**Kick-off: joint servo motor for the depot robot**

The state railway's workshops are tendering for robots that strip and clean bogies. The robot builder needs a flange-mounted AC servo motor with encoder, one type for all axes. We plan 400 a year, spares included. It is a middle-priced product. The tender asks for fifteen years of spares, so wearing parts should be catalogue items.

**Rating**
- 200 W from a 200 V three-phase amplifier: 0.64 N m at 3,000 rpm, 1.91 N m peak.
- Cogging under 2% of rated torque.
- Shaft load 245 N across at mid-length and 68 N along. Bearings to last 10,000 hours.
- With the power off, the shaft must hold 1.5 N m, also when worn. 24 V is available.
- Absolute position at power-up: 20,000 counts a motor turn, over the 12,000 turns of the track axis.

**Interfaces, fixed by the robot**
- Boss 80 mm square, four 6 mm holes on a 90 mm circle, pilot 70 h7 x 3 mm.
- Shaft 14 x 30 mm, key 5 x 5 x 20, M5 end thread, square shoulder 26 mm from the end.
- Loose cable ends, spliced to the harness.
- Dry air at 0.2 bar in an 8 mm tube that arrives beside the boss.

**Room and mass**
- 240 mm behind the mounting face.
- From the shaft axis: 56 mm upward, 70 mm on the air side, 45 mm downward and on the other side. Cables and tube are not counted.
- At most 3.5 kg.

**Surroundings**
- 0 to 40 °C. Oily reducer at the output. The robot's cover stops splashes, but fine metal dust gets in.
- IEC 60034-1; all metal that can be touched is earthed; a signal for an overheated winding.
- The encoder is exchanged with the motor on the robot and without setting the commutation again.

We have a general machine shop with sheet-metal, gear-cutting, winding and assembly departments. Foundries, forges, extruders, moulders, press shops, heat treaters and platers supply us.

The designer's answer:

**What the numbers ask for**

200 W at 3,000 rpm is 200 / 314 = 0.64 N m. The 245 N acts 24.5 mm ahead of the front bearing's centre, and the bearings stand 82.5 mm apart. The front one carries 245 x 107 / 82.5 = 318 N, the rear one 73 N.

Two needs shape the back end: a shaft that holds without power, and 12,000 turns of absolute position.

**Choices that set the layout**

| Question | Options | Decision |
|---|---|---|
| Absolute range | 12-bit multi-turn encoder on the shaft: 4,096 turns, too few. Same encoder geared 4:1: 16,384 turns | Geared, beside the axis |
| Rotor angle | Through the encoder's gears: each exchange would need a new commutation setting. Resolver on the shaft | Resolver |
| Holding | Permanent-magnet brake: its release current has an upper limit too. Spring-applied brake: only a minimum | Springs |
| Cogging | Stack skewed by one slot: slots wander 25 x 0.35 = 9 mm sideways and twist the liners. Two magnet rows half a slot apart | Two rows |
| Encoder backlash | Plain wheel: 0.1 mm of tooth play is about 100 counts at each reversal. Split, sprung wheel | Split wheel |

From the front: flange, stator housing, shield, rear housing with brake and resolver, then a bracket for gears and encoder. The encoder ends 215 mm behind the mounting face.

**Making 0.64 N m**

The stator has 18 slots and six poles, in 80 laminations of 0.5 mm. Nine coils of 76 turns each span three slots. At 1.2 A the 0.53 mm wire carries 1.2 / 0.221 = 5.4 A/mm². I estimate 0.76 N m in the air gap. Iron, bearings, seal and encoder take up to 0.11, which leaves 0.65.

Twelve samarium-cobalt magnets sit on two hexagon cores. Their R12 crowns shape the field towards a sine. The cores are one part: the second goes on end for end, which sets its flats 10° from the first. At 3,000 rpm an 8.8 g magnet pulls with 0.0088 x 0.016 x 314² = 14 N, or 0.04 MPa on 20 x 16 mm of glue, where structural glue bears several. Glue and 0.3 mm of glass tape hold it, and 0.4 mm of running gap remains.

The housing is shrunk on the stack by 0.1 mm. Warmed by 100 K, aluminium outgrows steel by 70 x 11e-6 x 100 = 0.08 mm, so a set screw in a seam notch stops the stack from turning.

**Shaft and bearings**

A 6003 at the front is held both ways. A 6201 at the rear slides under a 60 N wave washer, because housing and shaft expand differently. With the washer and 68 N outward, the front bearing sees about 410 N equivalent. For a rating of 6 kN, (6,000 / 410)³ million turns is about 17,000 hours at 3,000 rpm. Bending at the front bearing is 6.0 N m on 17 mm, or 12 MPa; even fourfold at the circlip groove, that is far below C45's fatigue limit of about 250 MPa.

**Holding without power**

Six springs of 23 N press a lined disc between armature and plate. Two faces at a mean radius of 17.25 mm and a friction of 0.4 hold 2 x 138 x 0.4 x 0.01725 = 1.9 N m. With 0.2 mm worn off, the springs give 128 N and the brake holds 1.77 N m.

The 24 V, 10 W coil must lift the armature 0.2 mm. I estimate 250 N hot at that gap and 134 N at 0.4 mm. The brake torque passes through a 2 mm key on the 8 mm shaft: 475 N on 6 x 0.8 mm of key flank is 99 MPa, which C45 carries, as it yields above 300 MPa.

**Reading position through 20 and 80 teeth**

Module 0.5 puts the encoder 25 mm above the shaft. Its 17 bits over four motor turns give 32,768 counts a turn. Two small springs give about 3.7 x 2 x 14 = 104 N mm between the wheel's plates. Whether that outdoes the encoder's drag and inertia has to be worked out.

The tips touch the roots when the centres close by 25 - 5.5 - 19.375 = 0.125 mm. That is why the frame's joints are turned spigots, and why the encoder's seat has a position tolerance of 0.05 mm.

**Materials and processes at 400 a year**

| Pieces | Material | Process and what it asks |
|---|---|---|
| Flange, shield, rear housing, bracket | A356 | Sand-cast; 1° draft, 1.5 mm stock on turned faces. A die would not pay |
| Stator housing | 6063-T6 | Extruded, anodised, then machined; 32 m of profile a year |
| Laminations | M400-50A | Stamped; 32,000 a year carry a progressive die |
| Slot liners, wedges | PET | Die-cut, folded hot |
| Shaft; brake hub | C45 | Turned and ground; hobbed |
| Rotor cores; balance rings | C45; brass | Hexagon bar, reamed; turned |
| Brake body | S235 | Turned and milled |
| Armature, brake plate | S235 | Laser-cut, ground flat |
| Brake disc; spacers | DC01; 11SMnPb30 | Laser-cut and broached; turned, ground in threes |
| Pinion; wheel plates | 16MnCr5; C45 | Hobbed; pinion teeth case-hardened |
| Brake and gear springs | Spring steel | Coiled |
| Encoder clamps, cable clamp | DC01 | Laser-cut and formed |
| Cable cover; gaskets | 6061-T6; NBR | Milled; laser-cut |
| Connection board; nameplate | FR4; 1050 | Etched; cut from sheet |

Bought: bearings, seal, circlips, magnets, wire, brake coil and linings, resolver, encoder, plugs, thermal switch, air elbow and fasteners.

**Dust, air and earth**

Purge air enters the front winding room, passes the stack's seams and six 6 mm vents in the shield, flows round the brake and leaves past the pinion's hub. The gears lie outside it, open and greased.

The air thread sits 25.5 mm behind the mounting face, 0.6 mm clear of the stack. The elbow then ends 0.1 mm behind the face; with the thread 5 mm further forward it would stand 4.9 mm ahead of it, beside the boss.

The housing's end faces are cut after anodising, so the tie screws clamp bare metal on bare metal. Serrated washers on bare spot faces bond the power cable's earth core.

**Cables**

The 8 mm power cable is joined straight to the winding and gripped on the housing. A 9.5 mm signal cable serves resolver, brake and a 130 °C thermal switch, through a ten-way plug on the resolver's board. The encoder brings its own cable.

**Assembly and service**

1. The rotor goes into the flange, and the finished stator over it on a fixture. Shield and four M4 x 90 tie screws follow.
2. Wave washer, brake, rear housing and resolver go on from behind. The resolver is trimmed up to 8° either way.
3. Pinion and bracket follow. The split wheel is wound by two teeth, pinned, and lowered into mesh with the encoder.

To change the encoder, release three clamps, draw it back 1.2 mm and lift it 45 mm. The robot's cover must be off for that. The resolver stays set.

**Check against the brief**

| Target | Verdict |
|---|---|
| 0.64 N m at 3,000 rpm, 1.91 peak, 200 V | To be tested; the estimate leaves only 0.01 N m at rated load |
| Cogging under 2% | To be tested; estimate 0.4% |
| Bearings 10,000 h at 245 and 68 N | Met for fatigue, about 17,000 h; the sealed grease's life when hot has to be worked out |
| Hold 1.5 N m | 1.77 worn, by calculation; friction to be tested |
| 20,000 counts, 12,000 turns | Met: 32,768 and 16,384. Accuracy through the gears to be tested |
| Flange, shaft, 8 mm tube, loose cable ends | Met as drawn: 80 square, four 6 mm holes on 90, pilot 69.98 x 3; 14 x 30, key 5 x 5 x 20, M5, shoulder at 26; 8 mm elbow; loose ends |
| Room | Met: 215 of 240 behind; 50.2 of 56 up, 63.5 of 70 on the air side, 40 of 45 elsewhere |
| 3.5 kg | Estimate 3.0; to be weighed |
| Dust; reducer oil; 0 to 40 °C; IEC 60034-1; earth | To be tested, dust once the gears are covered; a lip seal faces the oil |
| Overheating signal | Fitted: 130 °C switch on the end turns. The PET liners are rated 130 °C too, so the slots' heat when it opens must be measured |
| Encoder exchange | Commutation stays set. The lift takes the wheel 45.5 + 45 = 90.5 mm above the shaft, past the 56 allowed: the robot builder must say whether there is room with the cover off |
| Catalogue wearing parts | Missed in part: bearings and seal are catalogue items, but the brake linings are bought to size and the encoder's gears are our own. A catalogue spring-applied brake that holds 1.5 N m worn, and a catalogue pinion and split wheel, must replace them; their fit has to be worked out, and may cost some of the 25 mm left in length |
| Middle price | Not costed; to be done before release |

Weak spots I accept, except where a change is named:
- At 21.6 V the brake is expected to release only up to a 0.35 mm gap, so wear must be checked. The motor's peak torque can turn a shut brake, wear it out and let the robot's arm drop, so the catalogue brake must lift at 21.6 V up to its wear limit.
- The brake's spline leaves about 1° of play at the shaft.
- Four spigots each 0.045 mm off and the encoder's seat 0.025 mm off, all to the worst side, add up to about 0.2 mm, more than the 0.125 mm in the mesh. Each mesh is therefore turned by hand at assembly. That only finds the bad ones: the new gears need over 0.2 mm at the tips and 0.15 mm between the flanks, or the spigots a closer fit.
- The open gears need grease at every service. Metal dust sticks in it and grinds the teeth, so they must get a cover, which isn't in the model yet.
- A new motor or encoder means new splices, and a new encoder's zero must be preset.

The model below still has our own brake and gears. It can't be released until both are changed and the gears are covered.

design.py (build123d, millimetres) builds the pieces and their assembly, and ends with product, the parts list, where each made piece names the folder of its shop programs. Its other words: bodies: what moves as one, the first standing still; joins: how the copies of a body hold; joints: a tree, each at 0 in the pose drawn; after: joints that move first; stops: copies that meet at the end of a range; couples: gears, screws, belts and cables; springs: their two ends; cables: drawn only; order: each copy with the way it comes from, and how far; show: about six seconds of the product at work; part_of: the larger machine; in_place: wound, tied or threaded where it sits; yearly: how many are made in a year; spec: the ratings, loads, sizes and flows of such a product; drives: what moves each axis; tolerances: datums, sizes and fits that matter, by piece. Part 1 of 3:

FILE: design.py
"""Round pieces are built about their own z axis, which lies along the product's x; their own y points up.
Turned outlines are lists of (diameter, z); a third number is a chamfer, or a radius if it is negative."""
from functools import cache
from math import acos, cos, degrees, hypot, pi, radians, sin, sqrt, tan

from build123d import *


# ---- Shop sizes
STOCK = 1.5  # on cast faces that are machined
DRAFT = 1
LEAD = 0.5  # lead-in of spigots, bores and shaft ends
PILOT_PLAY = 0.04
REGISTER_PLAY, REGISTER_BAND = 0.06, 0.03  # H7/f7, at the frame's turned spigots: drawn at their least size
PITCH = {2.5: 0.45, 3: 0.5, 4: 0.7, 5: 0.8}
CLEAR = {2.5: 2.9, 3: 3.4, 4: 4.5}
HEAD_SEAT = 7.5  # for an M4 cap screw
DOWEL_D, DOWEL_L, DOWEL_DEPTH, DOWEL_PILOT = 2, 6, 4.5, 1.9  # 1.5 proud, so that the spigot enters first
DOWEL_SLOT, DOWEL_LEAD = (3, 2.1, 2), 0.3  # along the radius, across it and deep: the spigot centres, the dowel only clocks

# ---- The stack, from the mounting face at x = 0
FRAME = 80
AXIS = FRAME / 2
FLANGE_T, HOUSING_L, SHIELD_T, REAR_L, BRACKET_L = 10, 80, 10, 50.5, 30.5
HOUSING_X = FLANGE_T
SHIELD_X = HOUSING_X + HOUSING_L
REAR_X = SHIELD_X + SHIELD_T
BRACKET_X = REAR_X + REAR_L

# ---- Front flange: the 80 mm servo flange, pilot 70 h7, four holes on a 90 mm circle
CORNER_CUT, EAR_T = 9.5, 8
MOUNT_CIRCLE, MOUNT_HOLE = 90, 6
PILOT_D, PILOT_H = 70, 3
SPIGOT_H, SPIGOT_BORE = 3, 60  # the height at all four joints of the frame, the bore at the front two
FRONT_BEARING, FRONT_BEARING_X = (17, 35, 10), 4.5  # 6003 with contact seals (2RS)
FRONT_BOSS_D, FRONT_BOSS_END, FLANGE_WEB = 44, 18, 7
SEAL_D, SEAL_W, SEAL_FIT, SEAL_STOP_D = 28, 5, 0.2, 26  # DIN 3760 AS 17 x 28, against a shoulder
BORE_CLIP = (37, 1.5)  # DIN 472 35: groove diameter and thickness
SHAFT_CLIP = (16.2, 1)  # DIN 471 17
CLIP_PLAY = 0.1

# ---- Stator housing
FACE_HALF, NOTCH_R = 24.5, 9
GROOVES = [(22.2, 18.8, 6), (16.3, 13, 4), (-13, -16.3, 4)]  # from, to and depth, across each face
RIB_R = 0.8
TIE_SPOT, TIE_L, TIE_SEAT = (-20.5, 35), 90, 3
EXTRUDED_BORE, FRONT_REGISTER, REAR_REGISTER = 67, 69, 70.5
FLANGE_DOWEL, HOUSING_DOWEL = (9, -37.2), (-9, -37.2)
POWER_X = 78
LEAD_X, LEAD_HOLE = 82.5, 9  # behind the end of the power cable's sheath
EARTH_SEAT_D = 7  # bare spot faces under the cable clamp, for the earth bond
AIR_X, AIR_THREAD, AIR_PITCH, AIR_DRILL = 25.5, 9.728, 0.907, 8.8  # G1/8, so far back that the elbow stays behind the mounting face

# ---- Stator: 18 slots, nine lapped coils
STATOR_D, SHRINK_FIT, STATOR_BORE, STACK_X, LAMINATIONS, LAMINATION_T = 70, 0.1, 38, 31, 80, 0.5
STACK_L = LAMINATIONS * LAMINATION_T
SLOTS, TOOTH_W, SLOT_MOUTH, SLOT_NECK_R, SLOT_CENTRE_R = 18, 3.6, 1.8, 20.2, 27
SLOT_ANGLE = 180 / SLOTS
SLOT_END_R = SLOT_CENTRE_R * sin(radians(SLOT_ANGLE)) - TOOTH_W / 2
SEAM_D, SEAMS = 4, 3
LOCK_ANGLE, LOCK_X, LOCK_TIP_R = 270, STACK_X + STACK_L / 2, 33.87  # a set screw in one seam holds the stack when the housing is hot
LINER_T, LINER_PLAY, LINER_CUFF = 0.25, 0.02, 2
WEDGE_T, WEDGE_CENTRE_R, WEDGE_END = 0.25, 21.6, 24.5  # a U whose legs lap 3 mm inside the liner's
COIL_SPAN, END_TURN_W, END_TURN_H, END_TURN_GAP, END_TURN_RADII, END_TURN_EDGE = 60, 4, 8, 2.5, (23.1, 30.1), 1.6
TAPE_T, TAPE_SHORT = 0.25, 3.6  # the phase tape stops short of the bends into the slots
WINDING_END = STACK_X + STACK_L + END_TURN_GAP + END_TURN_H
THERMOSTAT, THERMOSTAT_AT, SWITCH_SLEEVE_T, SWITCH_SLEEVE_OVER = (12, 6, 3), (26.5, 69), 0.3, 2

# ---- Rotor: six poles in two rows, half a slot out of step, which cancels their cogging
POLES, AIR_GAP, WRAP_T, RING_T, CORE_BORE, CORE_FIT = 6, 0.4, 0.3, 3, 17, 0.03
CORE_AF, CORE_L, SKEW = 28, STACK_L / 2, SLOT_ANGLE
CORE_KEY, CORE_KEYWAY = (5, 36), 2.3  # DIN 6885
MAGNET_W, MAGNET_CROWN, MAGNET_GLUE = 16, 12, 0.02  # the crown's radius makes the field a sine: cogging is 0.4 % of the rated torque
MAGNET_D = STATOR_BORE - 2 * (AIR_GAP + WRAP_T)

# ---- Motor shaft: 14 x 30 end with a key to DIN 6885
SHAFT_D, SHAFT_OUT = 14, 30
KEY, KEY_X, KEY_DEPTH, KEY_FIT, KEY_ANGLE = (5, 20), -17, 3, 0.02, 144
STOP_D, STOP_X = 16.2, -4  # the square shoulder that the robot's hub is drawn against
END_THREAD, END_THREAD_L, END_DRILL_L = 5, 12.5, 16  # DIN 332-2 M5
COLLAR_D, SHOULDER_D, NECK_D, HUB_BORE, STUB_D = 21, 16, 11.8, 8, 6
HUB_KEY, HUB_KEY_X, HUB_KEY_DEPTH, HUB_KEYWAY = (2, 20), 134.5, 1.2, 1  # through brake hub and resolver, in line with the core's key
NUT_PITCH, NUT_H, NUT_AF, RELIEF_D, RELIEF_W = 1, 4, 13, 6.4, 2
FRONT_CENTRE, REAR_CENTRE = 7, 2.5  # 60 degree centre holes
JOURNAL_FIT, SLIDE_FIT, FLAT_DEPTH, FLAT_L = 0.01, 0.02, 0.5, 6

# ---- Rear shield
SHIELD_HALF = 25.3
REAR_BEARING, REAR_BEARING_X, REAR_BOSS_D, SHIELD_WEB = (12, 32, 10), 87, 41, 5  # 6201 with contact seals (2RS)
SHIELD_PILOT_D, FLOAT_PLAY, SHIELD_DOWEL = 62, 0.02, (0, -35.5)
BRAKE_SEAT_D, BRAKE_SEAT = 58, 11  # the recess in which the brake stands
VENTS, VENT_D, VENT_R = 6, 6, 25.5  # the purge air goes round the bearing and outside the brake
SWITCH_WAY_D, SWITCH_WAY = 7.4, (0, 25)  # passes the thermal switch's plug
WAVE_D, WAVE_BORE, WAVE_T, WAVE_H = 31.5, 25, 0.4, 2

# ---- Spring-applied brake
BRAKE_X = SHIELD_X + BRAKE_SEAT
BRAKE_D, BRAKE_BORE, BRAKE_BODY_L, BRAKE_CIRCLE = 52, 13, 20, 45
BRAKE_SPIGOT_H = BRAKE_X - (REAR_BEARING_X + REAR_BEARING[2] + WAVE_H)
COIL_BORE, COIL_D, COIL_DEPTH, LEAD_SLOT, POLE_EASE = 26, 39, 17, 4, 0.2
BRAKE_GAP, BRAKE_SHEET, ARMATURE_T, BRAKE_PLATE_T, BRAKE_PLATE_BORE = 0.2, 3, 2.8, 2.8, 23
DISC_D, DISC_SHEET, DISC_T, LINING_T, LINING_BORE = 39, 1.5, 1.4, 1, 30
SPACER_D, SPACER_PLAY = 5, 0.4
SPACER_L = BRAKE_GAP + ARMATURE_T + DISC_T + 2 * LINING_T
ARMATURE_X = BRAKE_X + BRAKE_BODY_L + BRAKE_GAP
DISC_X = ARMATURE_X + ARMATURE_T + LINING_T
BRAKE_PLATE_X = BRAKE_X + BRAKE_BODY_L + SPACER_L
BRAKE_SPRING = dict(wire=0.7, outer=4, active_coils=8, free_length=11.9, fitted_length=9.2)  # 23 N each: 1.9 N m at a static friction of 0.4
SPRING_POCKET_D, SPRING_POCKET_DEPTH = 4.3, BRAKE_SPRING["fitted_length"] - BRAKE_GAP
SPLINE_MODULE, SPLINE_TEETH, SPLINE_PLAY = 0.8, 20, 0.15
HUB_ROOM_D, HUB_ROOM_DEPTH, HUB_FLOAT, HUB_L = 19, 1.4, 1.2, 7.7  # the hub reaches into the armature, and may lie 1.2 off either way
HUB_X = DISC_X - HUB_FLOAT

# ---- Resolver, size 15
RESOLVER_X = HUB_X + HUB_L
RESOLVER_D, RESOLVER_L, RESOLVER_ROTOR_D, RESOLVER_GAP = 37, 16, 22, 0.3
RESOLVER_FLANGE_D, RESOLVER_FLANGE_T, RESOLVER_CIRCLE = 47, 1.5, 42.4
RESOLVER_TRIM, PIN_D, PIN_L, PIN_R, PIN_STEP = 8, 0.8, 2, 14.7, 12
NUT_X = RESOLVER_X + RESOLVER_L

# ---- Connection board on the resolver's pins, with side-entry JST GH sockets whose mouths point up
BOARD_X, BOARD_D, BOARD_BORE, BOARD_T, PIN_HOLE = NUT_X, 37.5, 20, 1, 1
WAY_PITCH, SOCKET_EDGE, SOCKET_BACK, SOCKET_MOUTH, SOCKET_H, SOCKET_WALL = 1.25, 2.25, 1.6, 2.45, 4.25, 0.6
PLUG_EDGE, PLUG_L, PLUG_GRIP = 1.25, 6.5, 0.03
SIGNAL_SOCKET, BRAKE_SOCKET, SWITCH_SOCKET = (10, (0, 13.3)), (3, (14.2, 0)), (2, (-14.2, 0))  # ways and place: no two take the same plug

# ---- Rear housing
RIM_D, RIM_T, RIM_SEAT, RIM_CIRCLE = 79.5, 7.2, 6.2, 70
BODY_D, BODY_HALF, BODY_NOTCH_R, BODY_FOOT_R = 67.5, 20, 6.5, 2
FINS, FIN_PITCH, FIN_T, FIN_TIP_R, FIN_END, FIN_END_R, FIN_ROOT_R = 5, 9.2, 4, 38.8, 42.5, 4, 1.3
PAD_H, PAD_SEAT, RAMP_W, RAMP_BLEND, RAMP_FROM, RAMP_TO = 34.7, 33.8, 28, 3.5, 3.5, 15
SIGNAL_X = 134
CHANNEL_W, CHANNEL_TOP, CHANNEL_DEPTH, CHANNEL_R = 15, 28.5, 14, 3  # takes all leads over the resolver to its board
WINDOW_L, WINDOW_OFF, WINDOW_R = 6, 6.5, 2  # under the cable cover: passes the signal plug
ROOM_D, BULKHEAD_FROM, BULKHEAD_TO, RECESS_D = 56, 37.5, 43, 48
REAR_DOWEL, RIM_TAP, BRACKET_TAP = (0, -28.5), 7, 9

# ---- Encoder gearing: 20 to 80 teeth, the wheel split against backlash; it runs open, under the robot's own cover
MODULE, PINION_TEETH, WHEEL_TEETH, BACKLASH = 0.5, 20, 80, 0.05
GEAR_CENTRES = MODULE * (PINION_TEETH + WHEEL_TEETH) / 2
WHEEL_X, WHEEL_T, WHEEL_GAP, WHEEL_ANGLE, TOOTH_EASE = 168, 2.4, 0.05, 128.25, 0.25
WHEEL_HUB_D, WHEEL_HUB_L, WHEEL_SCREW_Z = 18.4, 7, -3.6
WHEEL_JOURNAL, WHEEL_CLIP, WHEEL_END = 10, (9.6, 1), 7.1  # DIN 471 10
GEAR_SPRING = dict(wire=0.35, outer=2.4, active_coils=10, free_length=9.3, fitted_length=7.2)  # 3.7 N each
GEAR_SPRING_R, GEAR_POCKET, GEAR_POCKET_R = 14, (3.6, 9.5, 1.3), 0.75  # longer than the free spring
WIND, STOP_HOLE = 2 * 360 / WHEEL_TEETH, 2.5  # the plates are wound on by two teeth and pinned so, with a degree of play
STOP_PIN_D, STOP_PIN_L, STOP_PIN_WALL, STOP_PIN_GRIP = 2, 4, 0.4, 0.04  # ISO 8752
PINION_X, PINION_L, PINION_FACE, PINION_NECK = 154.5, 19, 6, 8.6
PINION_HUB_D, PINION_HUB_L, PINION_SCREW_Z = 13, 7, 4
SHAFT_END = PINION_X + PINION_L - 0.5

# ---- Encoder bracket
BRACKET_D, BRACKET_WALL, FRONT_PLATE_T, REAR_PLATE_T, WALL_TOP = 71, 3.5, 6.5, 6, 16
BRACKET_SPOT, BOTTOM_WINDOW, BAY_FILLET, HORN_EDGE, BRACKET_SEAT = (23, 16), 31, 3, 1.8, 6.2
BOSS_SLOT, ENCODER_SEAT, HORN_TOP = 21, 1, 43
ENCODER_POSITION = 0.05  # the zone in which the seat's axis lies, from the spigot
HORN = [(BRACKET_D / 2, 20, -35), (28, HORN_TOP, -12), (12, HORN_TOP, -5.5), (BOSS_SLOT / 2 - STOCK, 33, -10), (BOSS_SLOT / 2 - STOCK, 17, -8)]
BOARD_ROOM_D, BOARD_ROOM_DEPTH, BRACKET_BORE = 44, 3.5, 16
CLAMP_R, CLAMP_T, CLAMP_W, CLAMP_BEND = 24.5, 1.5, 6.5, 0.8
CLAMP_RISE, CLAMP_HEEL, CLAMP_KNEE, CLAMP_TOE_ANGLE = 2.6, 3.2, 3, 25
CLAMP_WASHER = (2.7, 6, 0.5)  # DIN 137, pressed flat

# ---- Encoder, a bought unit: 38 mm servo flange, 6 mm shaft
ENCODER_X = BRACKET_X + BRACKET_L - ENCODER_SEAT
ENCODER_D, ENCODER_FLANGE_T, GROOVE_D, GROOVE_END, COLLAR_END = 38, 2, 34.6, 5.2, 7.2
ENCODER_BOSS_D, ENCODER_BOSS_L, ENCODER_SHAFT_D = 20, 5, 6
STAKE_ANGLE, STAKE_W, STAKE_R, STAKE_L, STAKE_DENT = 84, 2.5, 17.5, 1.6, 0.6
CUP_D, CUP_T, CUP_L, CUP_R = 39, 0.8, 27.8, 3
GROMMET_X, GROMMET_ANGLE, GROMMET_HOLE, GROMMET_D, RELIEF_SLEEVE = 205.2, 40, 8, 12, (7.5, 7)
BASE_L, WORKS_D, WORKS_END, LIP_D, LIP_T, GROMMET_IN, ENCODER_FLAT_L = 11, 31, 32, 12.5, 1, 3, 5

# ---- Cable exits and labels
PLATE, PLATE_SCREWS = 24, 16.5
GASKET, GASKET_T, GASKET_R, SQUEEZE = 26.5, 1.5, 6, 0.3
SHIM = (3.1, 6, GASKET_T - SQUEEZE)  # DIN 988
LOCK_WASHER, LOCK_TEETH = (3.2, 6, 0.4), 9  # DIN 6798 A
POWER_D, SIGNAL_D, ENCODER_CABLE_D, CABLE_SLEEVE_T = 8, 9.5, 5.5, 0.6
SADDLE_T, SADDLE_W, SADDLE_BEND, SADDLE_R, SADDLE_RISE = 0.8, 23.5, 0.5, 2.5, 4.2
COVER_H, COVER_R, COVER_EDGE, BAND_W, BAND_H, BAND_EASE = 8, 5.5, 1.5, 10, 11, 0.5
ARCH_D, ARCH_H, ARCH_END, ARCH_MOUTH = 10, 7.3, 4.5, (8.8, 1)  # the mouth is higher, to ease the cable's bend
POWER_SHEATH_END, SIGNAL_SHEATH_END = POWER_X + 1, SIGNAL_X + 2  # past the screws, in an arch with 85 % of the cable's section
SEALANT_FROM = 3  # before the plates' screws, so that it laps both sheaths
SADDLE_Z = FRAME + GASKET_T - SQUEEZE
COVER_Z = AXIS + PAD_SEAT + GASKET_T - SQUEEZE
TERMINAL_T = 0.6
BUSH_WALL, BUSH_L, BUSH_PLAY = 0.7, 5.5, 0.1
NAMEPLATE, NAMEPLATE_X = (53.5, 25, 0.3), 37.5
RATING_LABEL, PASS_LABEL = (194.3, 18, 96, 85), (189.7, 8, 5, 49)  # x, length, first angle, arc
AIR_TUBE_D, AIR_TUBE_OFF = 8, 15.5


# ---------------------------------------------------------------- helpers
def polar(radius, angle):
    return radius * cos(radians(angle)), radius * sin(radians(angle))


def ring(radius, count, start=0):
    return [polar(radius, start + 360 * k / count) for k in range(count)]


def four_ways(corners):
    """The corners, and the same turned by one, two and three quarters."""
    turns = [(1, 0), (0, 1), (-1, 0), (0, -1)]
    return [(x * c - y * s, x * s + y * c, *ease) for c, s in turns for x, y, *ease in corners]


def outline(corners, plane=Plane.XY):
    """A polygon; a corner's third number is a chamfer, or a radius if it is negative."""
    with BuildSketch(plane) as sketch:
        Polygon(*[corner[:2] for corner in corners], align=None)
        for x, y, *ease in corners:
            if ease:
                corner = sketch.vertices().sort_by_distance((x, y, 0))[0]
                chamfer(corner, ease[0]) if ease[0] > 0 else fillet(corner, -ease[0])
    return sketch.sketch


def both_sides(half):
    """A symmetric outline from its right half, which is listed upward."""
    return [*half, *[(-x, *rest) for x, *rest in reversed(half)]]


def section(turned):
    """The half section of a turned outline."""
    return outline([(d / 2, *rest) for d, *rest in turned], Plane.XZ)


def tube(bore, d, length, ease=0.0):
    more = (ease,) if ease else ()
    return [(bore, 0, *more), (d, 0, *more), (d, length, *more), (bore, length, *more)]


def sector(inner, outer, first, arc):
    with BuildSketch() as sketch:
        with BuildLine():
            for radius in (inner, outer):
                CenterArc((0, 0), radius, first, arc)
            for angle in (first, first + arc):
                Line(polar(inner, angle), polar(outer, angle))
        make_face()
    return sketch.sketch


def notched_square(half):
    return four_ways([(AXIS, half, -RIB_R), (half, half, -NOTCH_R), (half, AXIS, -RIB_R)])


def drafted(sketch, height):
    """A level sketch drawn out along z, narrowing by the draft."""
    with BuildPart() as body:
        extrude(sketch, height, dir=(0, 0, 1))
        draft(body.faces().filter_by(Axis.Z, reverse=True), Plane((0, 0, sketch.vertices()[0].Z), z_dir=(0, 0, height)), DRAFT)
    return body.part


def toothed(module, teeth, backlash, grow=0.0):
    """Involute teeth of 20 degrees, the first on +x."""
    pitch = module * teeth / 2
    base, tip, root = pitch * cos(radians(20)), pitch + module + grow, pitch - 1.25 * module + grow
    start = max(base, root)

    def half(radius):
        involute = [tan(a) - a for a in (radians(20), acos(base / max(radius, base)))]
        return degrees((pi * module / 2 - backlash) / (2 * pitch) + involute[0] - involute[1])

    edges, step, flank = [], 360 / teeth, (start, (start + tip) / 2, tip)
    for k in range(teeth):
        for side in (-1, 1):
            edges.append(Edge.make_three_point_arc(*[polar(r, k * step + side * half(r)) for r in flank]))
            if start > root:
                edges.append(Edge.make_line(*[polar(r, k * step + side * half(r)) for r in (root, start)]))
        edges.append(Edge.make_three_point_arc(*[polar(tip, k * step + s * half(tip)) for s in (-1, 0, 1)]))
        edges.append(Edge.make_three_point_arc(*[polar(root, k * step + a) for a in (half(root), step / 2, step - half(root))]))
    face = Face(Wire(edges))
    return face if face.normal_at().Z > 0 else -face


@cache
def hole(d, depth, pilot=0.0, beyond=0.0):
    """The room of a hole from z = 0 down; with a pilot, that drill goes further and leaves its point."""
    floor = [(pilot, -depth), (pilot, -depth - beyond), (0, -depth - beyond - 0.3 * pilot)] if pilot else [(0, -depth)]
    with BuildPart() as room:
        revolve(section([(0, 0), (d, 0), (d, -depth), *floor]), Axis.Z)
    return room.part


def tapped(size, depth):
    return hole(size, depth, size - PITCH[size], 2 * PITCH[size])


def dowel_hole():
    return hole(DOWEL_D, DOWEL_DEPTH, DOWEL_PILOT, 0.7)


def dowel_slot(spot):
    """The room for a dowel's free end, in the face at z = 0."""
    length, width, depth = DOWEL_SLOT
    with BuildPart() as room:
        with BuildSketch(Plane((*spot, 0), x_dir=(*spot, 0), z_dir=(0, 0, 1))):
            SlotOverall(length, width)
        extrude(amount=depth)
        with BuildSketch(Plane((*spot, 0), x_dir=(*spot, 0), z_dir=(0, 0, 1))):
            SlotOverall(length + 2 * DOWEL_LEAD, width + 2 * DOWEL_LEAD)
        extrude(amount=DOWEL_LEAD, taper=45)
    return room.part


def channel(start):
    """The way for the leads, from the axis up, in the plane at that z."""
    with BuildSketch(Plane.XY.offset(start)) as sketch:
        RectangleRounded(CHANNEL_W, CHANNEL_TOP, CHANNEL_R, align=(Align.CENTER, Align.MIN))
    return sketch.sketch


def down(places, z):
    """Where holes go in from above."""
    return [Location((x, y, z)) for x, y in places]


def up(places, z):
    """Where holes go in from below."""
    return [Location((x, y, z), (180, 0, 0)) for x, y in places]


def inward(radius, angle, z, aside=0.0):
    """Where a hole goes in toward the axis."""
    return Rot(0, 0, angle) * Location((radius, aside, z), (0, 90, 0))


TIE_SPOTS = four_ways([TIE_SPOT])
MOUNT_SPOTS = ring(MOUNT_CIRCLE / 2, 4, 45)
RIM_SPOTS = ring(RIM_CIRCLE / 2, 4, 45)
BRAKE_SPOTS = ring(BRAKE_CIRCLE / 2, 3, 30)
SPRING_SPOTS = ring(BRAKE_CIRCLE / 2, 6)
RESOLVER_SPOTS = ring(RESOLVER_CIRCLE / 2, 3, 30)
BRACKET_SPOTS = [(sx * BRACKET_SPOT[0], sy * BRACKET_SPOT[1]) for sx, sy in ((1, 1), (-1, 1), (-1, -1), (1, -1))]
CLAMP_ANGLES = (30, 150, 270)
CLAMP_SPOTS = [(x, y + GEAR_CENTRES) for x, y in (polar(CLAMP_R, a) for a in CLAMP_ANGLES)]
PLATE_SIDES = (PLATE_SCREWS / 2, -PLATE_SCREWS / 2)
STAKE_ANGLES = [STAKE_ANGLE + 120 * k for k in range(3)]
VENT_SPOTS = ring(VENT_R, VENTS)
PIN_ANGLES = [270 + PIN_STEP * (k - 2.5) for k in range(6)]
RESOLVER_PINS = [polar(PIN_R, angle) for angle in PIN_ANGLES]
STOP_SPOT, PEG_SPOT = (-GEAR_SPRING_R, 0), (GEAR_SPRING_R, 0)


# ---------------------------------------------------------------- castings and housing
BEARING_END = FRONT_BEARING_X + FRONT_BEARING[2]
CLIP_END = BEARING_END + BORE_CLIP[1] + CLIP_PLAY
OVER_ALL = 1.5 * FRAME
FLANGE_FRONT = [(SEAL_D, -PILOT_H, LEAD), (PILOT_D - SLIDE_FIT, -PILOT_H, LEAD), (PILOT_D - SLIDE_FIT, 0), (OVER_ALL, 0)]
FLANGE_REAR = [(OVER_ALL, FLANGE_T), (FRONT_REGISTER - REGISTER_PLAY, FLANGE_T), (FRONT_REGISTER - REGISTER_PLAY, FLANGE_T + SPIGOT_H, LEAD),
               (FRONT_BOSS_D + 6, FLANGE_T + SPIGOT_H), (FRONT_BOSS_D + 6, FRONT_BOSS_END)]
SEAL_END = SEAL_W - PILOT_H
FLANGE_BORE = [(FRONT_BEARING[1], FRONT_BOSS_END, LEAD), (FRONT_BEARING[1], FRONT_BEARING_X), (SEAL_STOP_D, FRONT_BEARING_X), (SEAL_STOP_D, SEAL_END), (SEAL_D, SEAL_END)]


def cast_cup(web, boss_d, boss_end, ring_d, ring_end, way):
    """The bearing boss and spigot ring of an end casting, with the recess between them; way: which way they point along z."""
    boss, rim = 0.03 * abs(boss_end - web), 0.03 * abs(ring_end - web)
    return [(0, boss_end), (boss_d, boss_end, -1), (boss_d + 2 * boss, web, -3), (SPIGOT_BORE - 2 * rim, web, -3), (SPIGOT_BORE, ring_end),
            (ring_d, ring_end), (ring_d + 2 * rim, web - way), (0, web - way)]


@cache
def flange_casting():
    top, face = FRONT_BOSS_END + STOCK, -PILOT_H - STOCK
    with BuildPart() as casting:
        extrude(outline(four_ways([(AXIS, AXIS, CORNER_CUT)]), Plane.XY.offset(-STOCK)), FLANGE_T + 2 * STOCK, taper=DRAFT)
        revolve(section([(0, face), (PILOT_D + 2 * STOCK, face), (PILOT_D + 2 * STOCK + 0.3, -STOCK), (0, -STOCK)]), Axis.Z)
        with Locations((0, 0, FLANGE_WEB)):
            Cylinder(SPIGOT_BORE / 2 + 2, top, align=(Align.CENTER, Align.CENTER, Align.MIN), mode=Mode.SUBTRACT)
        revolve(section(cast_cup(FLANGE_WEB, FRONT_BOSS_D, top, FRONT_REGISTER + 2 * STOCK, FLANGE_T + SPIGOT_H + STOCK, 1)), Axis.Z)
        waist = SEAL_STOP_D - 2 * STOCK - 1
        revolve(section([(0, face), (waist + 0.3, face), (waist, -STOCK), (waist + 0.5, FRONT_BEARING_X + STOCK),
                         (FRONT_BEARING[1] - 2 * STOCK - 1, FRONT_BEARING_X + STOCK), (FRONT_BEARING[1] - 2 * STOCK, top), (0, top)]), Axis.Z, mode=Mode.SUBTRACT)
    return casting.part


def make_front_flange():
    with BuildPart() as flange:
        add(flange_casting())
        revolve(section(FLANGE_FRONT + FLANGE_REAR + FLANGE_BORE), Axis.Z, mode=Mode.INTERSECT)
        revolve(section([(0, BEARING_END), (BORE_CLIP[0], BEARING_END), (BORE_CLIP[0], CLIP_END), (0, CLIP_END)]), Axis.Z, mode=Mode.SUBTRACT)
        with BuildSketch(Plane.XY.offset(EAR_T)):
            with PolarLocations((FACE_HALF + AXIS / 2) * sqrt(2), 4, 45, rotate=False):
                RectangleRounded(AXIS, AXIS, NOTCH_R)
        extrude(amount=FLANGE_T - EAR_T, mode=Mode.SUBTRACT)
        with Locations(down(MOUNT_SPOTS, EAR_T)):
            add(hole(MOUNT_HOLE, EAR_T), mode=Mode.SUBTRACT)
        with Locations(down(TIE_SPOTS, FLANGE_T)):
            add(hole(4, FLANGE_T), mode=Mode.SUBTRACT)
        with Locations(down([FLANGE_DOWEL], FLANGE_T)):
            add(dowel_hole(), mode=Mode.SUBTRACT)
    return flange.part


HOUSING_SECTION = four_ways([
    (AXIS, FACE_HALF, -RIB_R), (FACE_HALF, FACE_HALF, -NOTCH_R), (FACE_HALF, AXIS, -RIB_R),
    *[(x, AXIS - sunk, -RIB_R) for a, b, depth in GROOVES for x, sunk in ((a, 0), (a, depth), (b, depth), (b, 0))]])
STACK_Z = STACK_X - HOUSING_X
HOUSING_BORE = [(REAR_REGISTER + 2 * LEAD, HOUSING_L), (REAR_REGISTER, HOUSING_L - LEAD), (REAR_REGISTER, STACK_Z + STACK_L + 1),
                (STATOR_D, STACK_Z + STACK_L), (STATOR_D, STACK_Z), (FRONT_REGISTER, STACK_Z), (FRONT_REGISTER, LEAD), (FRONT_REGISTER + 2 * LEAD, 0)]


def make_stator_housing():
    with BuildPart() as housing:
        extrude(outline(HOUSING_SECTION), HOUSING_L)
        with Locations(down(TIE_SPOTS, HOUSING_L)):
            add(hole(CLEAR[4], HOUSING_L), mode=Mode.SUBTRACT)
        revolve(section([(0, HOUSING_L), *HOUSING_BORE, (0, 0)]), Axis.Z, mode=Mode.SUBTRACT)
        with Locations(inward(AXIS, 90, LEAD_X - HOUSING_X)):
            add(hole(LEAD_HOLE, 8), mode=Mode.SUBTRACT)
        with Locations([inward(AXIS, 90, POWER_X - HOUSING_X, side) for side in PLATE_SIDES]):
            add([hole(3, 8), hole(EARTH_SEAT_D, LOCK_WASHER[2])], mode=Mode.SUBTRACT)
        with Locations(inward(AXIS, 0, AIR_X - HOUSING_X)):
            add(hole(AIR_THREAD, 8), mode=Mode.SUBTRACT)
        with Locations(inward(AXIS, LOCK_ANGLE, LOCK_X - HOUSING_X)):
            add(hole(3, 8), mode=Mode.SUBTRACT)
        add(dowel_slot(FLANGE_DOWEL), mode=Mode.SUBTRACT)
        with Locations(down([HOUSING_DOWEL], HOUSING_L)):
            add(dowel_hole(), mode=Mode.SUBTRACT)
    return housing.part


SHIELD_TOP = SHIELD_T + SPIGOT_H
SHIELD_BORE = REAR_BEARING[1] + FLOAT_PLAY
SHIELD_FRONT = [(SHIELD_BORE, -SPIGOT_H, LEAD), (REAR_REGISTER - REGISTER_PLAY, -SPIGOT_H, LEAD), (REAR_REGISTER - REGISTER_PLAY, 0), (OVER_ALL, 0)]
SHIELD_REAR = [(OVER_ALL, SHIELD_T), (SHIELD_PILOT_D - REGISTER_PLAY, SHIELD_T), (SHIELD_PILOT_D - REGISTER_PLAY, SHIELD_TOP, LEAD),
               (BRAKE_SEAT_D, SHIELD_TOP), (BRAKE_SEAT_D, BRAKE_SEAT), (SHIELD_BORE, BRAKE_SEAT, LEAD)]


@cache
def shield_casting():
    front, parting, top = -SPIGOT_H - STOCK, SHIELD_T + STOCK, SHIELD_TOP + STOCK
    with BuildPart() as casting:
        extrude(outline(notched_square(SHIELD_HALF), Plane.XY.offset(parting)), -(SHIELD_T + 2 * STOCK), taper=DRAFT)
        revolve(section([(0, parting), (SHIELD_PILOT_D + 2 * STOCK + 0.2, parting), (SHIELD_PILOT_D + 2 * STOCK, top), (0, top)]), Axis.Z)
        with Locations((0, 0, SHIELD_WEB)):
            Cylinder(SPIGOT_BORE / 2 + 2, top, align=(Align.CENTER, Align.CENTER, Align.MAX), mode=Mode.SUBTRACT)
        revolve(section(cast_cup(SHIELD_WEB, REAR_BOSS_D, front, REAR_REGISTER + 2 * STOCK, front, -1)), Axis.Z)
        waist = REAR_BEARING[1] - 2 * STOCK - 1
        revolve(section([(0, front), (waist + 1, front), (waist, parting), (waist + 0.2, top), (0, top)]), Axis.Z, mode=Mode.SUBTRACT)
    return casting.part


def make_rear_shield():
    with BuildPart() as shield:
        add(shield_casting())
        revolve(section(SHIELD_FRONT + SHIELD_REAR), Axis.Z, mode=Mode.INTERSECT)
        with Locations(down(TIE_SPOTS, SHIELD_T)):
            add([hole(CLEAR[4], SHIELD_T), hole(HEAD_SEAT, SHIELD_T - TIE_SEAT)], mode=Mode.SUBTRACT)
        with Locations(down(RIM_SPOTS, SHIELD_T)):
            add(tapped(4, RIM_TAP), mode=Mode.SUBTRACT)
        with Locations(down(BRAKE_SPOTS, BRAKE_SEAT)):
            add(hole(3, BRAKE_SEAT), mode=Mode.SUBTRACT)
        with Locations(down(VENT_SPOTS, BRAKE_SEAT)):
            add(hole(VENT_D, BRAKE_SEAT), mode=Mode.SUBTRACT)
        with Locations(down([SWITCH_WAY], BRAKE_SEAT)):
            add(hole(SWITCH_WAY_D, BRAKE_SEAT), mode=Mode.SUBTRACT)
        add(dowel_slot(HOUSING_DOWEL), mode=Mode.SUBTRACT)
        with Locations(down([SHIELD_DOWEL], SHIELD_T)):
            add(dowel_hole(), mode=Mode.SUBTRACT)
    return shield.part


RIM_RECESS = SPIGOT_H + 0.5
REAR_FRONT = [(ROOM_D - 6, RIM_RECESS), (SHIELD_PILOT_D, RIM_RECESS), (SHIELD_PILOT_D, 0, LEAD), (RIM_D, 0, 0.3), (RIM_D, RAMP_TO)]
REAR_BORE = [(RECESS_D, REAR_L, LEAD), (RECESS_D, BULKHEAD_TO), (RESOLVER_D, BULKHEAD_TO, LEAD), (RESOLVER_D, BULKHEAD_FROM - 1)]


@cache
def rear_casting():
    """The outside of the rear housing as cast, without its core."""
    length = REAR_L + STOCK - RIM_T
    lean, slope = length * tan(radians(DRAFT)), (RIM_D / 2 - PAD_H) / (RAMP_TO - RAMP_FROM)
    with BuildSketch(Plane.XY.offset(RIM_T)) as fins:
        Circle(BODY_D / 2 - 0.1)
        for k in range(FINS):
            y = (k - (FINS - 1) / 2) * FIN_PITCH
            with Locations((0, y)):
                SlotCenterToCenter(2 * sqrt((FIN_TIP_R - FIN_T / 2) ** 2 - y ** 2), FIN_T)
        fillet([v for v in fins.vertices() if hypot(v.X, v.Y) < BODY_D / 2 and abs(v.Y) < FINS * FIN_PITCH / 2 - FIN_T], FIN_ROOT_R)
    with BuildPart() as casting:
        add(drafted(fins.sketch, FIN_END - RIM_T))
        revolve(section([(0, 0), (2 * FIN_TIP_R + 2, 0), (2 * FIN_TIP_R - 1, FIN_END, -FIN_END_R), (0, FIN_END)]), Axis.Z, mode=Mode.INTERSECT)
        revolve(section([(0, 0), (RIM_D, 0), (RIM_D, RIM_T), (BODY_D, RIM_T, -BODY_FOOT_R), (BODY_D - 2 * lean, RIM_T + length), (0, RIM_T + length)]), Axis.Z)
        with BuildSketch(Plane.XY.offset(RIM_T + length)):
            with PolarLocations((BODY_HALF - lean + AXIS / 2) * sqrt(2), 4, 45, rotate=False):
                RectangleRounded(AXIS, AXIS, BODY_NOTCH_R + lean)
        extrude(amount=-length, taper=DRAFT, mode=Mode.SUBTRACT)
        pad = [(-BODY_HALF, BODY_HALF), (BODY_HALF, BODY_HALF), (BODY_HALF, PAD_H, -2), (-BODY_HALF, PAD_H, -2)]
        extrude(outline([(0.99 * x, *rest) for x, *rest in pad], Plane.XY.offset(RIM_T)), length, taper=DRAFT)
        revolve(section([(0, -STOCK), (RIM_D + 2 * STOCK + 0.4, -STOCK), (RIM_D + 2 * STOCK, RIM_T), (0, RIM_T)]), Axis.Z)
        bevel = [(PAD_H + slope * (RAMP_TO + STOCK), -STOCK), (FRAME, -STOCK), (FRAME, RIM_T), (PAD_H + slope * (RAMP_TO - RIM_T), RIM_T)]
        extrude(outline(bevel, Plane.YZ), RAMP_W / 2 + 4, both=True, mode=Mode.SUBTRACT)
        ramp = [(BODY_HALF, RIM_T), (PAD_H + slope * (RAMP_TO - RIM_T), RIM_T), (PAD_H - 2 * slope, RAMP_TO + 2), (BODY_HALF, RAMP_TO + 2)]
        with BuildPart():
            extrude(outline(ramp, Plane.YZ), BODY_HALF, both=True)
            foot = RAMP_W / 2 + RAMP_BLEND
            flank = [(foot + 1, BODY_HALF), (foot + 1, PAD_H - 1), (foot - 2 * RAMP_BLEND, PAD_H + 2 * RAMP_BLEND)]
            extrude(outline(both_sides(flank), Plane.XY.offset(RIM_T)), RAMP_TO, taper=DRAFT, mode=Mode.INTERSECT)
    return casting.part


REAR_CORE = [(ROOM_D, -STOCK), (ROOM_D - 2, BULKHEAD_FROM, -3), (RESOLVER_D - 2 * STOCK, BULKHEAD_FROM), (RESOLVER_D - 2 * STOCK, BULKHEAD_TO + STOCK),
             (RECESS_D - 2 * STOCK - 0.4, BULKHEAD_TO + STOCK), (RECESS_D - 2 * STOCK, REAR_L + STOCK)]
SEAT_SIZE = GASKET + 1


def make_rear_housing():
    with BuildPart() as housing:
        add(rear_casting())
        revolve(section([(0, -STOCK), *REAR_CORE, (0, REAR_L + STOCK)]), Axis.Z, mode=Mode.SUBTRACT)
        revolve(section([*REAR_FRONT, (RIM_D, REAR_L), *REAR_BORE]), Axis.Z, mode=Mode.INTERSECT)
        with BuildSketch(Plane(inward(PAD_SEAT, 90, SIGNAL_X - REAR_X))):
            RectangleRounded(SEAT_SIZE, SEAT_SIZE, GASKET_R)
        extrude(amount=3, mode=Mode.SUBTRACT)
        extrude(channel(REAR_L), -CHANNEL_DEPTH, mode=Mode.SUBTRACT)
        with BuildSketch(Plane(inward(PAD_SEAT, 90, SIGNAL_X + WINDOW_OFF - REAR_X))):
            RectangleRounded(WINDOW_L, CHANNEL_W, WINDOW_R)
        extrude(amount=CHANNEL_TOP - CHANNEL_R - PAD_SEAT, mode=Mode.SUBTRACT)
        with Locations([inward(PAD_SEAT, 90, SIGNAL_X - REAR_X, side) for side in PLATE_SIDES]):
            add(hole(3, 11), mode=Mode.SUBTRACT)
        with Locations(down(RIM_SPOTS, RIM_T)):
            add([hole(CLEAR[4], RIM_T), hole(HEAD_SEAT, RIM_T - RIM_SEAT)], mode=Mode.SUBTRACT)
        with Locations(down(BRACKET_SPOTS, REAR_L)):
            add(tapped(4, BRACKET_TAP), mode=Mode.SUBTRACT)
        with Locations(down(RESOLVER_SPOTS, BULKHEAD_TO)):
            add(hole(2.5, 7), mode=Mode.SUBTRACT)
        add(dowel_slot(SHIELD_DOWEL), mode=Mode.SUBTRACT)
        with Locations(down([REAR_DOWEL], REAR_L)):
            add(dowel_hole(), mode=Mode.SUBTRACT)
    return housing.part


BAY_END = BRACKET_L - REAR_PLATE_T
BRACKET_FRONT = [(BOARD_ROOM_D, -SPIGOT_H, LEAD), (RECESS_D - REGISTER_PLAY, -SPIGOT_H, LEAD), (RECESS_D - REGISTER_PLAY, 0), (OVER_ALL, 0)]
BRACKET_PARTING = (FRONT_PLATE_T + BAY_END) / 2


@cache
def bracket_bay():
    """The gear bay and the window under it, which a core forms."""
    inner = BRACKET_D / 2 - BRACKET_WALL
    with BuildPart() as bay:
        with BuildSketch(Plane.XY.offset(FRONT_PLATE_T)):
            Circle(inner)
            Rectangle(2 * inner, FRAME, align=(Align.CENTER, Align.MIN))
        extrude(amount=BAY_END - FRONT_PLATE_T)
        fillet(bay.edges().group_by(Axis.Z)[0] + bay.edges().group_by(Axis.Z)[-1], BAY_FILLET)
        with BuildSketch(Plane.XZ):
            with Locations((0, BRACKET_PARTING)):
                RectangleRounded(BOTTOM_WINDOW, BAY_END - FRONT_PLATE_T, BAY_FILLET)
        extrude(amount=AXIS)
    return bay.part


@cache
def bracket_casting():
    """The bracket as cast, before its bay is cored out."""
    with BuildSketch(Plane.XY.offset(BRACKET_PARTING)) as widest:
        Circle(BRACKET_D / 2)
        Rectangle(BRACKET_D, BRACKET_D, align=(Align.CENTER, Align.MIN), mode=Mode.SUBTRACT)
        add(outline(both_sides([(BRACKET_D / 2, 0), *HORN])))
    with BuildPart() as casting:
        for height in (BRACKET_L + STOCK - BRACKET_PARTING, -BRACKET_PARTING - STOCK):
            add(drafted(widest.sketch, height))
        window = [(0, -STOCK - 1), (WALL_TOP, FRONT_PLATE_T - 1.5, -4), (WALL_TOP, BAY_END, -BAY_FILLET - 2), (FRAME, BAY_END), (FRAME, -STOCK - 1)]
        extrude(outline(window, Plane.YZ), AXIS, both=True, mode=Mode.SUBTRACT)
        fillet(casting.edges().filter_by(lambda e: abs(e.center().Z - BAY_END) < 0.01 and e.center().Y > HORN_TOP - 1), HORN_EDGE)
        slope = FRONT_PLATE_T * tan(radians(DRAFT))
        revolve(section([(0, -SPIGOT_H - STOCK), (RECESS_D + 2 * STOCK, -SPIGOT_H - STOCK), (RECESS_D + 2 * STOCK + 0.2, -STOCK), (BRACKET_D - 1, -STOCK),
                         (BRACKET_D - 1 + 3 * slope, FRONT_PLATE_T, -0.8), (0, FRONT_PLATE_T)]), Axis.Z)
    return casting.part


def make_encoder_bracket():
    with BuildPart() as bracket:
        add(bracket_casting())
        add(bracket_bay(), mode=Mode.SUBTRACT)
        revolve(section([(0, BOARD_ROOM_DEPTH), (BOARD_ROOM_D, BOARD_ROOM_DEPTH), *BRACKET_FRONT, (OVER_ALL, BRACKET_L), (0, BRACKET_L)]), Axis.Z, mode=Mode.INTERSECT)
        extrude(channel(-SPIGOT_H), SPIGOT_H + BOARD_ROOM_DEPTH, mode=Mode.SUBTRACT)
        with Locations(up([(0, 0)], 0)):
            add(hole(BRACKET_BORE, FRONT_PLATE_T + 1), mode=Mode.SUBTRACT)
        with BuildSketch(Plane.XY.offset(BAY_END - 1)):
            with Locations((0, GEAR_CENTRES + AXIS / 2)):
                SlotCenterToCenter(AXIS, BOSS_SLOT, rotation=90)
        extrude(amount=REAR_PLATE_T + 1, mode=Mode.SUBTRACT)
        with Locations(down([(0, GEAR_CENTRES)], BRACKET_L)):
            add(hole(ENCODER_D, ENCODER_SEAT), mode=Mode.SUBTRACT)
        with Locations(down(BRACKET_SPOTS, BRACKET_L)):
            add([hole(HEAD_SEAT, BRACKET_L - BRACKET_SEAT), hole(CLEAR[4], BRACKET_L)], mode=Mode.SUBTRACT)
        with Locations(down(CLAMP_SPOTS, BRACKET_L)):
            add(hole(2.5, REAR_PLATE_T + 1), mode=Mode.SUBTRACT)
        add(dowel_slot(REAR_DOWEL), mode=Mode.SUBTRACT)
    return bracket.part


# ---------------------------------------------------------------- stator
def slot_half(radius, inset=0.0):
    """Half a slot's width at that distance from the axis."""
    return (radius * sin(radians(SLOT_ANGLE)) - TOOTH_W / 2 - inset) / cos(radians(SLOT_ANGLE))


def slot_room(start, inset=0.0):
    """A slot between parallel teeth, from the radius start to its round bottom."""
    x, y = polar(SLOT_END_R - inset, 90 + SLOT_ANGLE)
    with BuildSketch() as sketch:
        with BuildLine():
            Polyline((SLOT_CENTRE_R + x, y), (start, slot_half(start, inset)), (start, -slot_half(start, inset)), (SLOT_CENTRE_R + x, -y))
            ThreePointArc((SLOT_CENTRE_R + x, -y), (SLOT_CENTRE_R + SLOT_END_R - inset, 0), (SLOT_CENTRE_R + x, y))
        make_face()
    return sketch.sketch


def wedge_nose(inset):
    """The radius of the round that fits between a slot's teeth, behind its mouth."""
    return WEDGE_CENTRE_R * sin(radians(SLOT_ANGLE)) - TOOTH_W / 2 - inset


def wedge_room(end, inset):
    """A slot from that round out to the radius end."""
    x, y = polar(wedge_nose(inset), 90 + SLOT_ANGLE)
    with BuildSketch() as sketch:
        with BuildLine():
            Polyline((WEDGE_CENTRE_R + x, -y), (end, -slot_half(end, inset)), (end, slot_half(end, inset)), (WEDGE_CENTRE_R + x, y))
            ThreePointArc((WEDGE_CENTRE_R + x, y), (WEDGE_CENTRE_R - wedge_nose(inset), 0), (WEDGE_CENTRE_R + x, -y))
        make_face()
    return sketch.sketch


SEAM_SPOTS = ring(STATOR_D / 2 + 0.5, SEAMS, LOCK_ANGLE)
LINER_START, INSIDE_LINER = SLOT_NECK_R + 0.05, 2 * LINER_PLAY + LINER_T
END_TURN_Z = STACK_L / 2 + END_TURN_GAP


def make_stator_lamination():
    with BuildPart() as lamination:
        with BuildSketch():
            Circle((STATOR_D + SHRINK_FIT) / 2)
            Circle(STATOR_BORE / 2, mode=Mode.SUBTRACT)
            with PolarLocations(0, SLOTS):
                add(slot_room(SLOT_NECK_R), mode=Mode.SUBTRACT)
            with PolarLocations(STATOR_BORE / 2, SLOTS):
                Rectangle(4, SLOT_MOUTH, mode=Mode.SUBTRACT)
            with Locations(SEAM_SPOTS):
                Circle(SEAM_D / 2, mode=Mode.SUBTRACT)
        extrude(amount=LAMINATION_T)
    return lamination.part


def make_slot_liner():
    with BuildPart() as liner:
        with BuildSketch():
            add(slot_room(LINER_START, LINER_PLAY))
            add(slot_room(LINER_START - 1, LINER_PLAY + LINER_T), mode=Mode.SUBTRACT)
        extrude(amount=STACK_L + 2 * LINER_CUFF)
    return liner.part


def make_slot_wedge():
    with BuildPart() as wedge:
        with BuildSketch():
            add(wedge_room(WEDGE_END, INSIDE_LINER))
            add(wedge_room(WEDGE_END + 1, INSIDE_LINER + WEDGE_T), mode=Mode.SUBTRACT)
        extrude(amount=STACK_L + 2 * LINER_CUFF)
    return wedge.part


def end_turn_arc():
    first, last = END_TURN_RADII
    return Edge.make_three_point_arc(polar(first, 0), polar((first + last) / 2, COIL_SPAN / 2), polar(last, COIL_SPAN))


def make_stator_coil():
    """Two sides three slots apart; each end turn runs outward, under the next coil's."""
    with BuildSketch() as sides:
        with PolarLocations(0, 2, angular_range=2 * COIL_SPAN):
            add(slot_room(WEDGE_END + 0.1, INSIDE_LINER))
            add(wedge_room(WEDGE_END + 0.2, INSIDE_LINER + WEDGE_T + LINER_PLAY))
    with BuildSketch() as band:
        SlotArc(end_turn_arc(), END_TURN_W)
    with BuildPart() as coil:
        extrude(band.sketch.moved(Pos(0, 0, END_TURN_Z)), END_TURN_H, dir=(0, 0, 1))
        fillet(coil.edges().group_by(Axis.Z)[-1], END_TURN_EDGE)
        extrude(sides.sketch, END_TURN_Z - TAPE_T - 0.05, dir=(0, 0, 1))
        extrude(sides.sketch & band.sketch, END_TURN_Z, dir=(0, 0, 1))
        mirror(about=Plane.XY)
    return coil.part


def make_phase_tape():
    """Lapped round an end turn, wherever it lies beside another phase's. It is even about z = 0, and so fits both ends."""
    arc = end_turn_arc()
    short = TAPE_SHORT / arc.length
    with BuildPart() as tape:
        with BuildSketch(Plane(arc @ short, x_dir=(0, 0, 1), z_dir=arc % short)):
            Rectangle(END_TURN_H + 2 * TAPE_T, END_TURN_W + 2 * TAPE_T)
            fillet(vertices(), 2 * TAPE_T)
            Rectangle(END_TURN_H, END_TURN_W, mode=Mode.SUBTRACT)
        revolve(axis=Axis(arc.arc_center, (0, 0, 1)), revolution_arc=degrees((arc.length - 2 * TAPE_SHORT) / arc.radius))
    return tape.part


def make_thermal_switch():
    with BuildPart() as switch:
        with BuildSketch():
            RectangleRounded(THERMOSTAT[1], THERMOSTAT[0], 1)
        extrude(amount=THERMOSTAT[2])
    return switch.part


def make_switch_sleeve():
    """Shut at one end; at the other it reaches out over the leads."""
    length, width, height = THERMOSTAT
    with BuildPart() as sleeve:
        with BuildSketch(Plane.XZ.offset(length / 2 + SWITCH_SLEEVE_T)):
            with Locations((0, height / 2)):
                RectangleRounded(width + 2 * SWITCH_SLEEVE_T, height + 2 * SWITCH_SLEEVE_T, SWITCH_SLEEVE_T)
        extrude(amount=-(length + SWITCH_SLEEVE_T + SWITCH_SLEEVE_OVER))
        with Locations((0, -length / 2, 0)):
            Box(width, 2 * length, height, align=(Align.CENTER, Align.MIN, Align.MIN), mode=Mode.SUBTRACT)
    return sleeve.part


# ---------------------------------------------------------------- rotor
ROTOR_FROM, ROTOR_TO = STACK_X - RING_T, STACK_X + STACK_L + RING_T
CORE_KEY_X = STACK_X + STACK_L / 2
THREAD_END = NUT_X + NUT_H + 1
FRONT_JOURNAL, REAR_JOURNAL = FRONT_BEARING[0] + JOURNAL_FIT, REAR_BEARING[0] + JOURNAL_FIT

SHAFT_FRONT = [(SHAFT_D, -SHAFT_OUT, LEAD), (SHAFT_D, STOP_X), (STOP_D, STOP_X), (FRONT_JOURNAL, -PILOT_H), (FRONT_JOURNAL, BEARING_END), (COLLAR_D, BEARING_END, 0.3)]
SHAFT_REAR = [(COLLAR_D, ROTOR_FROM), (CORE_BORE + CORE_FIT, ROTOR_FROM), (CORE_BORE + CORE_FIT, ROTOR_TO), (SHOULDER_D, ROTOR_TO + 1.5),
              (SHOULDER_D, REAR_BEARING_X, 0.3), (REAR_JOURNAL, REAR_BEARING_X), (REAR_JOURNAL, REAR_BEARING_X + REAR_BEARING[2] + 0.5),
              (NECK_D, REAR_BEARING_X + REAR_BEARING[2] + 1.5), (NECK_D, HUB_X), (HUB_BORE - SLIDE_FIT, HUB_X), (HUB_BORE - SLIDE_FIT, NUT_X - 1),
              (HUB_BORE, NUT_X - 1), (HUB_BORE, THREAD_END, LEAD), (STUB_D - SLIDE_FIT, THREAD_END), (STUB_D - SLIDE_FIT, SHAFT_END, LEAD)]
SHAFT_GROOVES = [(SHAFT_CLIP[0], FRONT_BEARING_X - SHAFT_CLIP[1] - CLIP_PLAY, FRONT_BEARING_X), (RELIEF_D, NUT_X - 0.5 - RELIEF_W, NUT_X - 0.5)]
SHAFT_KEYWAYS = [(*KEY, KEY_X, SHAFT_D / 2 - KEY_DEPTH), (*CORE_KEY, CORE_KEY_X, CORE_BORE / 2 - KEY_DEPTH),
                 (*HUB_KEY, HUB_KEY_X, HUB_BORE / 2 - HUB_KEY_DEPTH)]  # width, length, middle, floor
PINION_SCREW_X = PINION_X + PINION_SCREW_Z


def groove(d, start, end):
    return section([(d, start), (d + 6, start), (d + 6, end), (d, end)])


def centre(d, z, way):
    return [(0, z + way * d / 2 / tan(radians(30))), (d, z)]


def make_motor_shaft():
    with BuildPart() as shaft:
        revolve(section([*centre(FRONT_CENTRE, -SHAFT_OUT, 1), *SHAFT_FRONT, *SHAFT_REAR, *centre(REAR_CENTRE, SHAFT_END, -1)[::-1]]), Axis.Z)
        with Locations(up([(0, 0)], -SHAFT_OUT)):
            add(hole(END_THREAD, END_THREAD_L, END_THREAD - PITCH[END_THREAD], END_DRILL_L - END_THREAD_L), mode=Mode.SUBTRACT)
        for sizes in SHAFT_GROOVES:
            revolve(groove(*sizes), Axis.Z, mode=Mode.SUBTRACT)
        for width, length, middle, floor in SHAFT_KEYWAYS:
            with BuildSketch(Plane(inward(floor, 0, middle))):
                SlotOverall(length, width - KEY_FIT)
            extrude(amount=width, mode=Mode.SUBTRACT)
        with Locations((STUB_D / 2 - FLAT_DEPTH, 0, PINION_SCREW_X)):
            Box(2, STUB_D, FLAT_L, align=(Align.MIN, Align.CENTER, Align.CENTER), mode=Mode.SUBTRACT)
    return shaft.part


def turned_piece(turned):
    with BuildPart() as piece:
        revolve(section(turned), Axis.Z)
    return piece.part


ROTOR_CORE = tube(CORE_BORE, 2 * CORE_AF, CORE_L, LEAD)
BALANCE_RING = tube(CORE_BORE, MAGNET_D - 0.6, RING_T, 0.3)
ROW_TURNS = (SKEW / 2, -SKEW / 2)  # of each row's first pole, from the key
CROWN_CENTRE = MAGNET_D / 2 - MAGNET_CROWN
MAGNET_EDGE = CROWN_CENTRE + sqrt(MAGNET_CROWN ** 2 - MAGNET_W ** 2 / 4)


def make_rotor_core():
    """One row's hexagon, whose flats place the magnets from the keyway. The second is put on end for end."""
    with BuildPart() as core:
        with BuildSketch():
            RegularPolygon(CORE_AF / 2, POLES, major_radius=False, rotation=180 / POLES + ROW_TURNS[0])
        extrude(amount=CORE_L)
        revolve(section(ROTOR_CORE), Axis.Z, mode=Mode.INTERSECT)
        Box(CORE_BORE / 2 + CORE_KEYWAY, CORE_KEY[0], CORE_L, align=(Align.MIN, Align.CENTER, Align.MIN), mode=Mode.SUBTRACT)
    return core.part


def make_balance_ring():
    return turned_piece(BALANCE_RING)


def magnet_section():
    with BuildSketch() as sketch:
        with Locations((CROWN_CENTRE, 0)):
            Circle(MAGNET_CROWN)
        with Locations((CORE_AF / 2 + MAGNET_GLUE, 0)):
            Rectangle(MAGNET_CROWN, MAGNET_W, align=(Align.MIN, Align.CENTER), mode=Mode.INTERSECT)
    return sketch.sketch


def make_rotor_magnet():
    with BuildPart() as magnet:
        extrude(magnet_section(), CORE_L)
    return magnet.part


def make_rotor_wrap():
    """Tape over the crowns; its resin fills the valleys between them."""
    with BuildPart() as wrap:
        Cylinder(MAGNET_D / 2 + WRAP_T, STACK_L, align=(Align.CENTER, Align.CENTER, Align.MIN))
        for k, turn in enumerate(ROW_TURNS):
            with BuildSketch(Plane.XY.offset(k * CORE_L)):
                Circle(hypot(MAGNET_EDGE, MAGNET_W / 2) + MAGNET_GLUE)
                with PolarLocations(0, POLES, turn):
                    add(magnet_section())
            extrude(amount=CORE_L, mode=Mode.SUBTRACT)
    return wrap.part


# ---------------------------------------------------------------- brake
BRAKE_BODY = [(BRAKE_BORE, -BRAKE_SPIGOT_H), (REAR_BEARING[1] - SLIDE_FIT, -BRAKE_SPIGOT_H, 0.3), (REAR_BEARING[1] - SLIDE_FIT, 0),
              (BRAKE_D, 0, LEAD), (BRAKE_D, BRAKE_BODY_L, POLE_EASE), (BRAKE_BORE, BRAKE_BODY_L, POLE_EASE)]
BRAKE_SPACER = tube(3.2, SPACER_D, SPACER_L)
BRAKE_HUB = tube(HUB_BORE, SPLINE_MODULE * (SPLINE_TEETH + 2) + 0.01, HUB_L, 0.3)
WIRE_NOTCH_R = BRAKE_D / 2 - 0.5


def make_brake_body():
    with BuildPart() as body:
        revolve(section(BRAKE_BODY), Axis.Z)
        with BuildSketch(Plane.XY.offset(BRAKE_BODY_L)):
            Circle(COIL_D / 2)
            with Locations((0, COIL_D / 2)):
                Rectangle(LEAD_SLOT, BRAKE_D / 2)
            Circle(COIL_BORE / 2, mode=Mode.SUBTRACT)
        extrude(amount=-COIL_DEPTH, mode=Mode.SUBTRACT)
        with Locations(down([(0, WIRE_NOTCH_R)], BRAKE_BODY_L)):
            add(hole(LEAD_SLOT, BRAKE_BODY_L), mode=Mode.SUBTRACT)
        with Locations(down(BRAKE_SPOTS, BRAKE_BODY_L)):
            add(hole(CLEAR[3], BRAKE_BODY_L), mode=Mode.SUBTRACT)
        with Locations(down(SPRING_SPOTS, BRAKE_BODY_L)):
            add(hole(SPRING_POCKET_D, SPRING_POCKET_DEPTH), mode=Mode.SUBTRACT)
    return body.part


def make_brake_coil():
    return turned_piece(tube(COIL_BORE + 0.2, COIL_D - 0.2, COIL_DEPTH - 0.5, LEAD))


def brake_ring(bore, seat):
    """The outline of armature and plate: a notch for the leads, and seats for the three posts."""
    with BuildSketch() as sketch:
        Circle(BRAKE_D / 2)
        Circle(bore / 2, mode=Mode.SUBTRACT)
        with Locations((0, WIRE_NOTCH_R)):
            Circle(LEAD_SLOT / 2, mode=Mode.SUBTRACT)
        if seat > SPACER_D:
            with PolarLocations(BRAKE_CIRCLE / 2 + seat / 2, 3, 30):
                SlotCenterToCenter(seat, seat, mode=Mode.SUBTRACT)
        else:
            with Locations(BRAKE_SPOTS):
                Circle(seat / 2, mode=Mode.SUBTRACT)
    return sketch.sketch


def make_brake_armature():
    with BuildPart() as armature:
        extrude(brake_ring(BRAKE_BORE, SPACER_D + SPACER_PLAY), ARMATURE_T)
        with Locations(down([(0, 0)], ARMATURE_T)):
            add(hole(HUB_ROOM_D, HUB_ROOM_DEPTH), mode=Mode.SUBTRACT)
    return armature.part


def make_brake_plate():
    with BuildPart() as plate:
        extrude(brake_ring(BRAKE_PLATE_BORE, CLEAR[3]), BRAKE_PLATE_T)
    return plate.part


def make_brake_spacer():
    return turned_piece(BRAKE_SPACER)
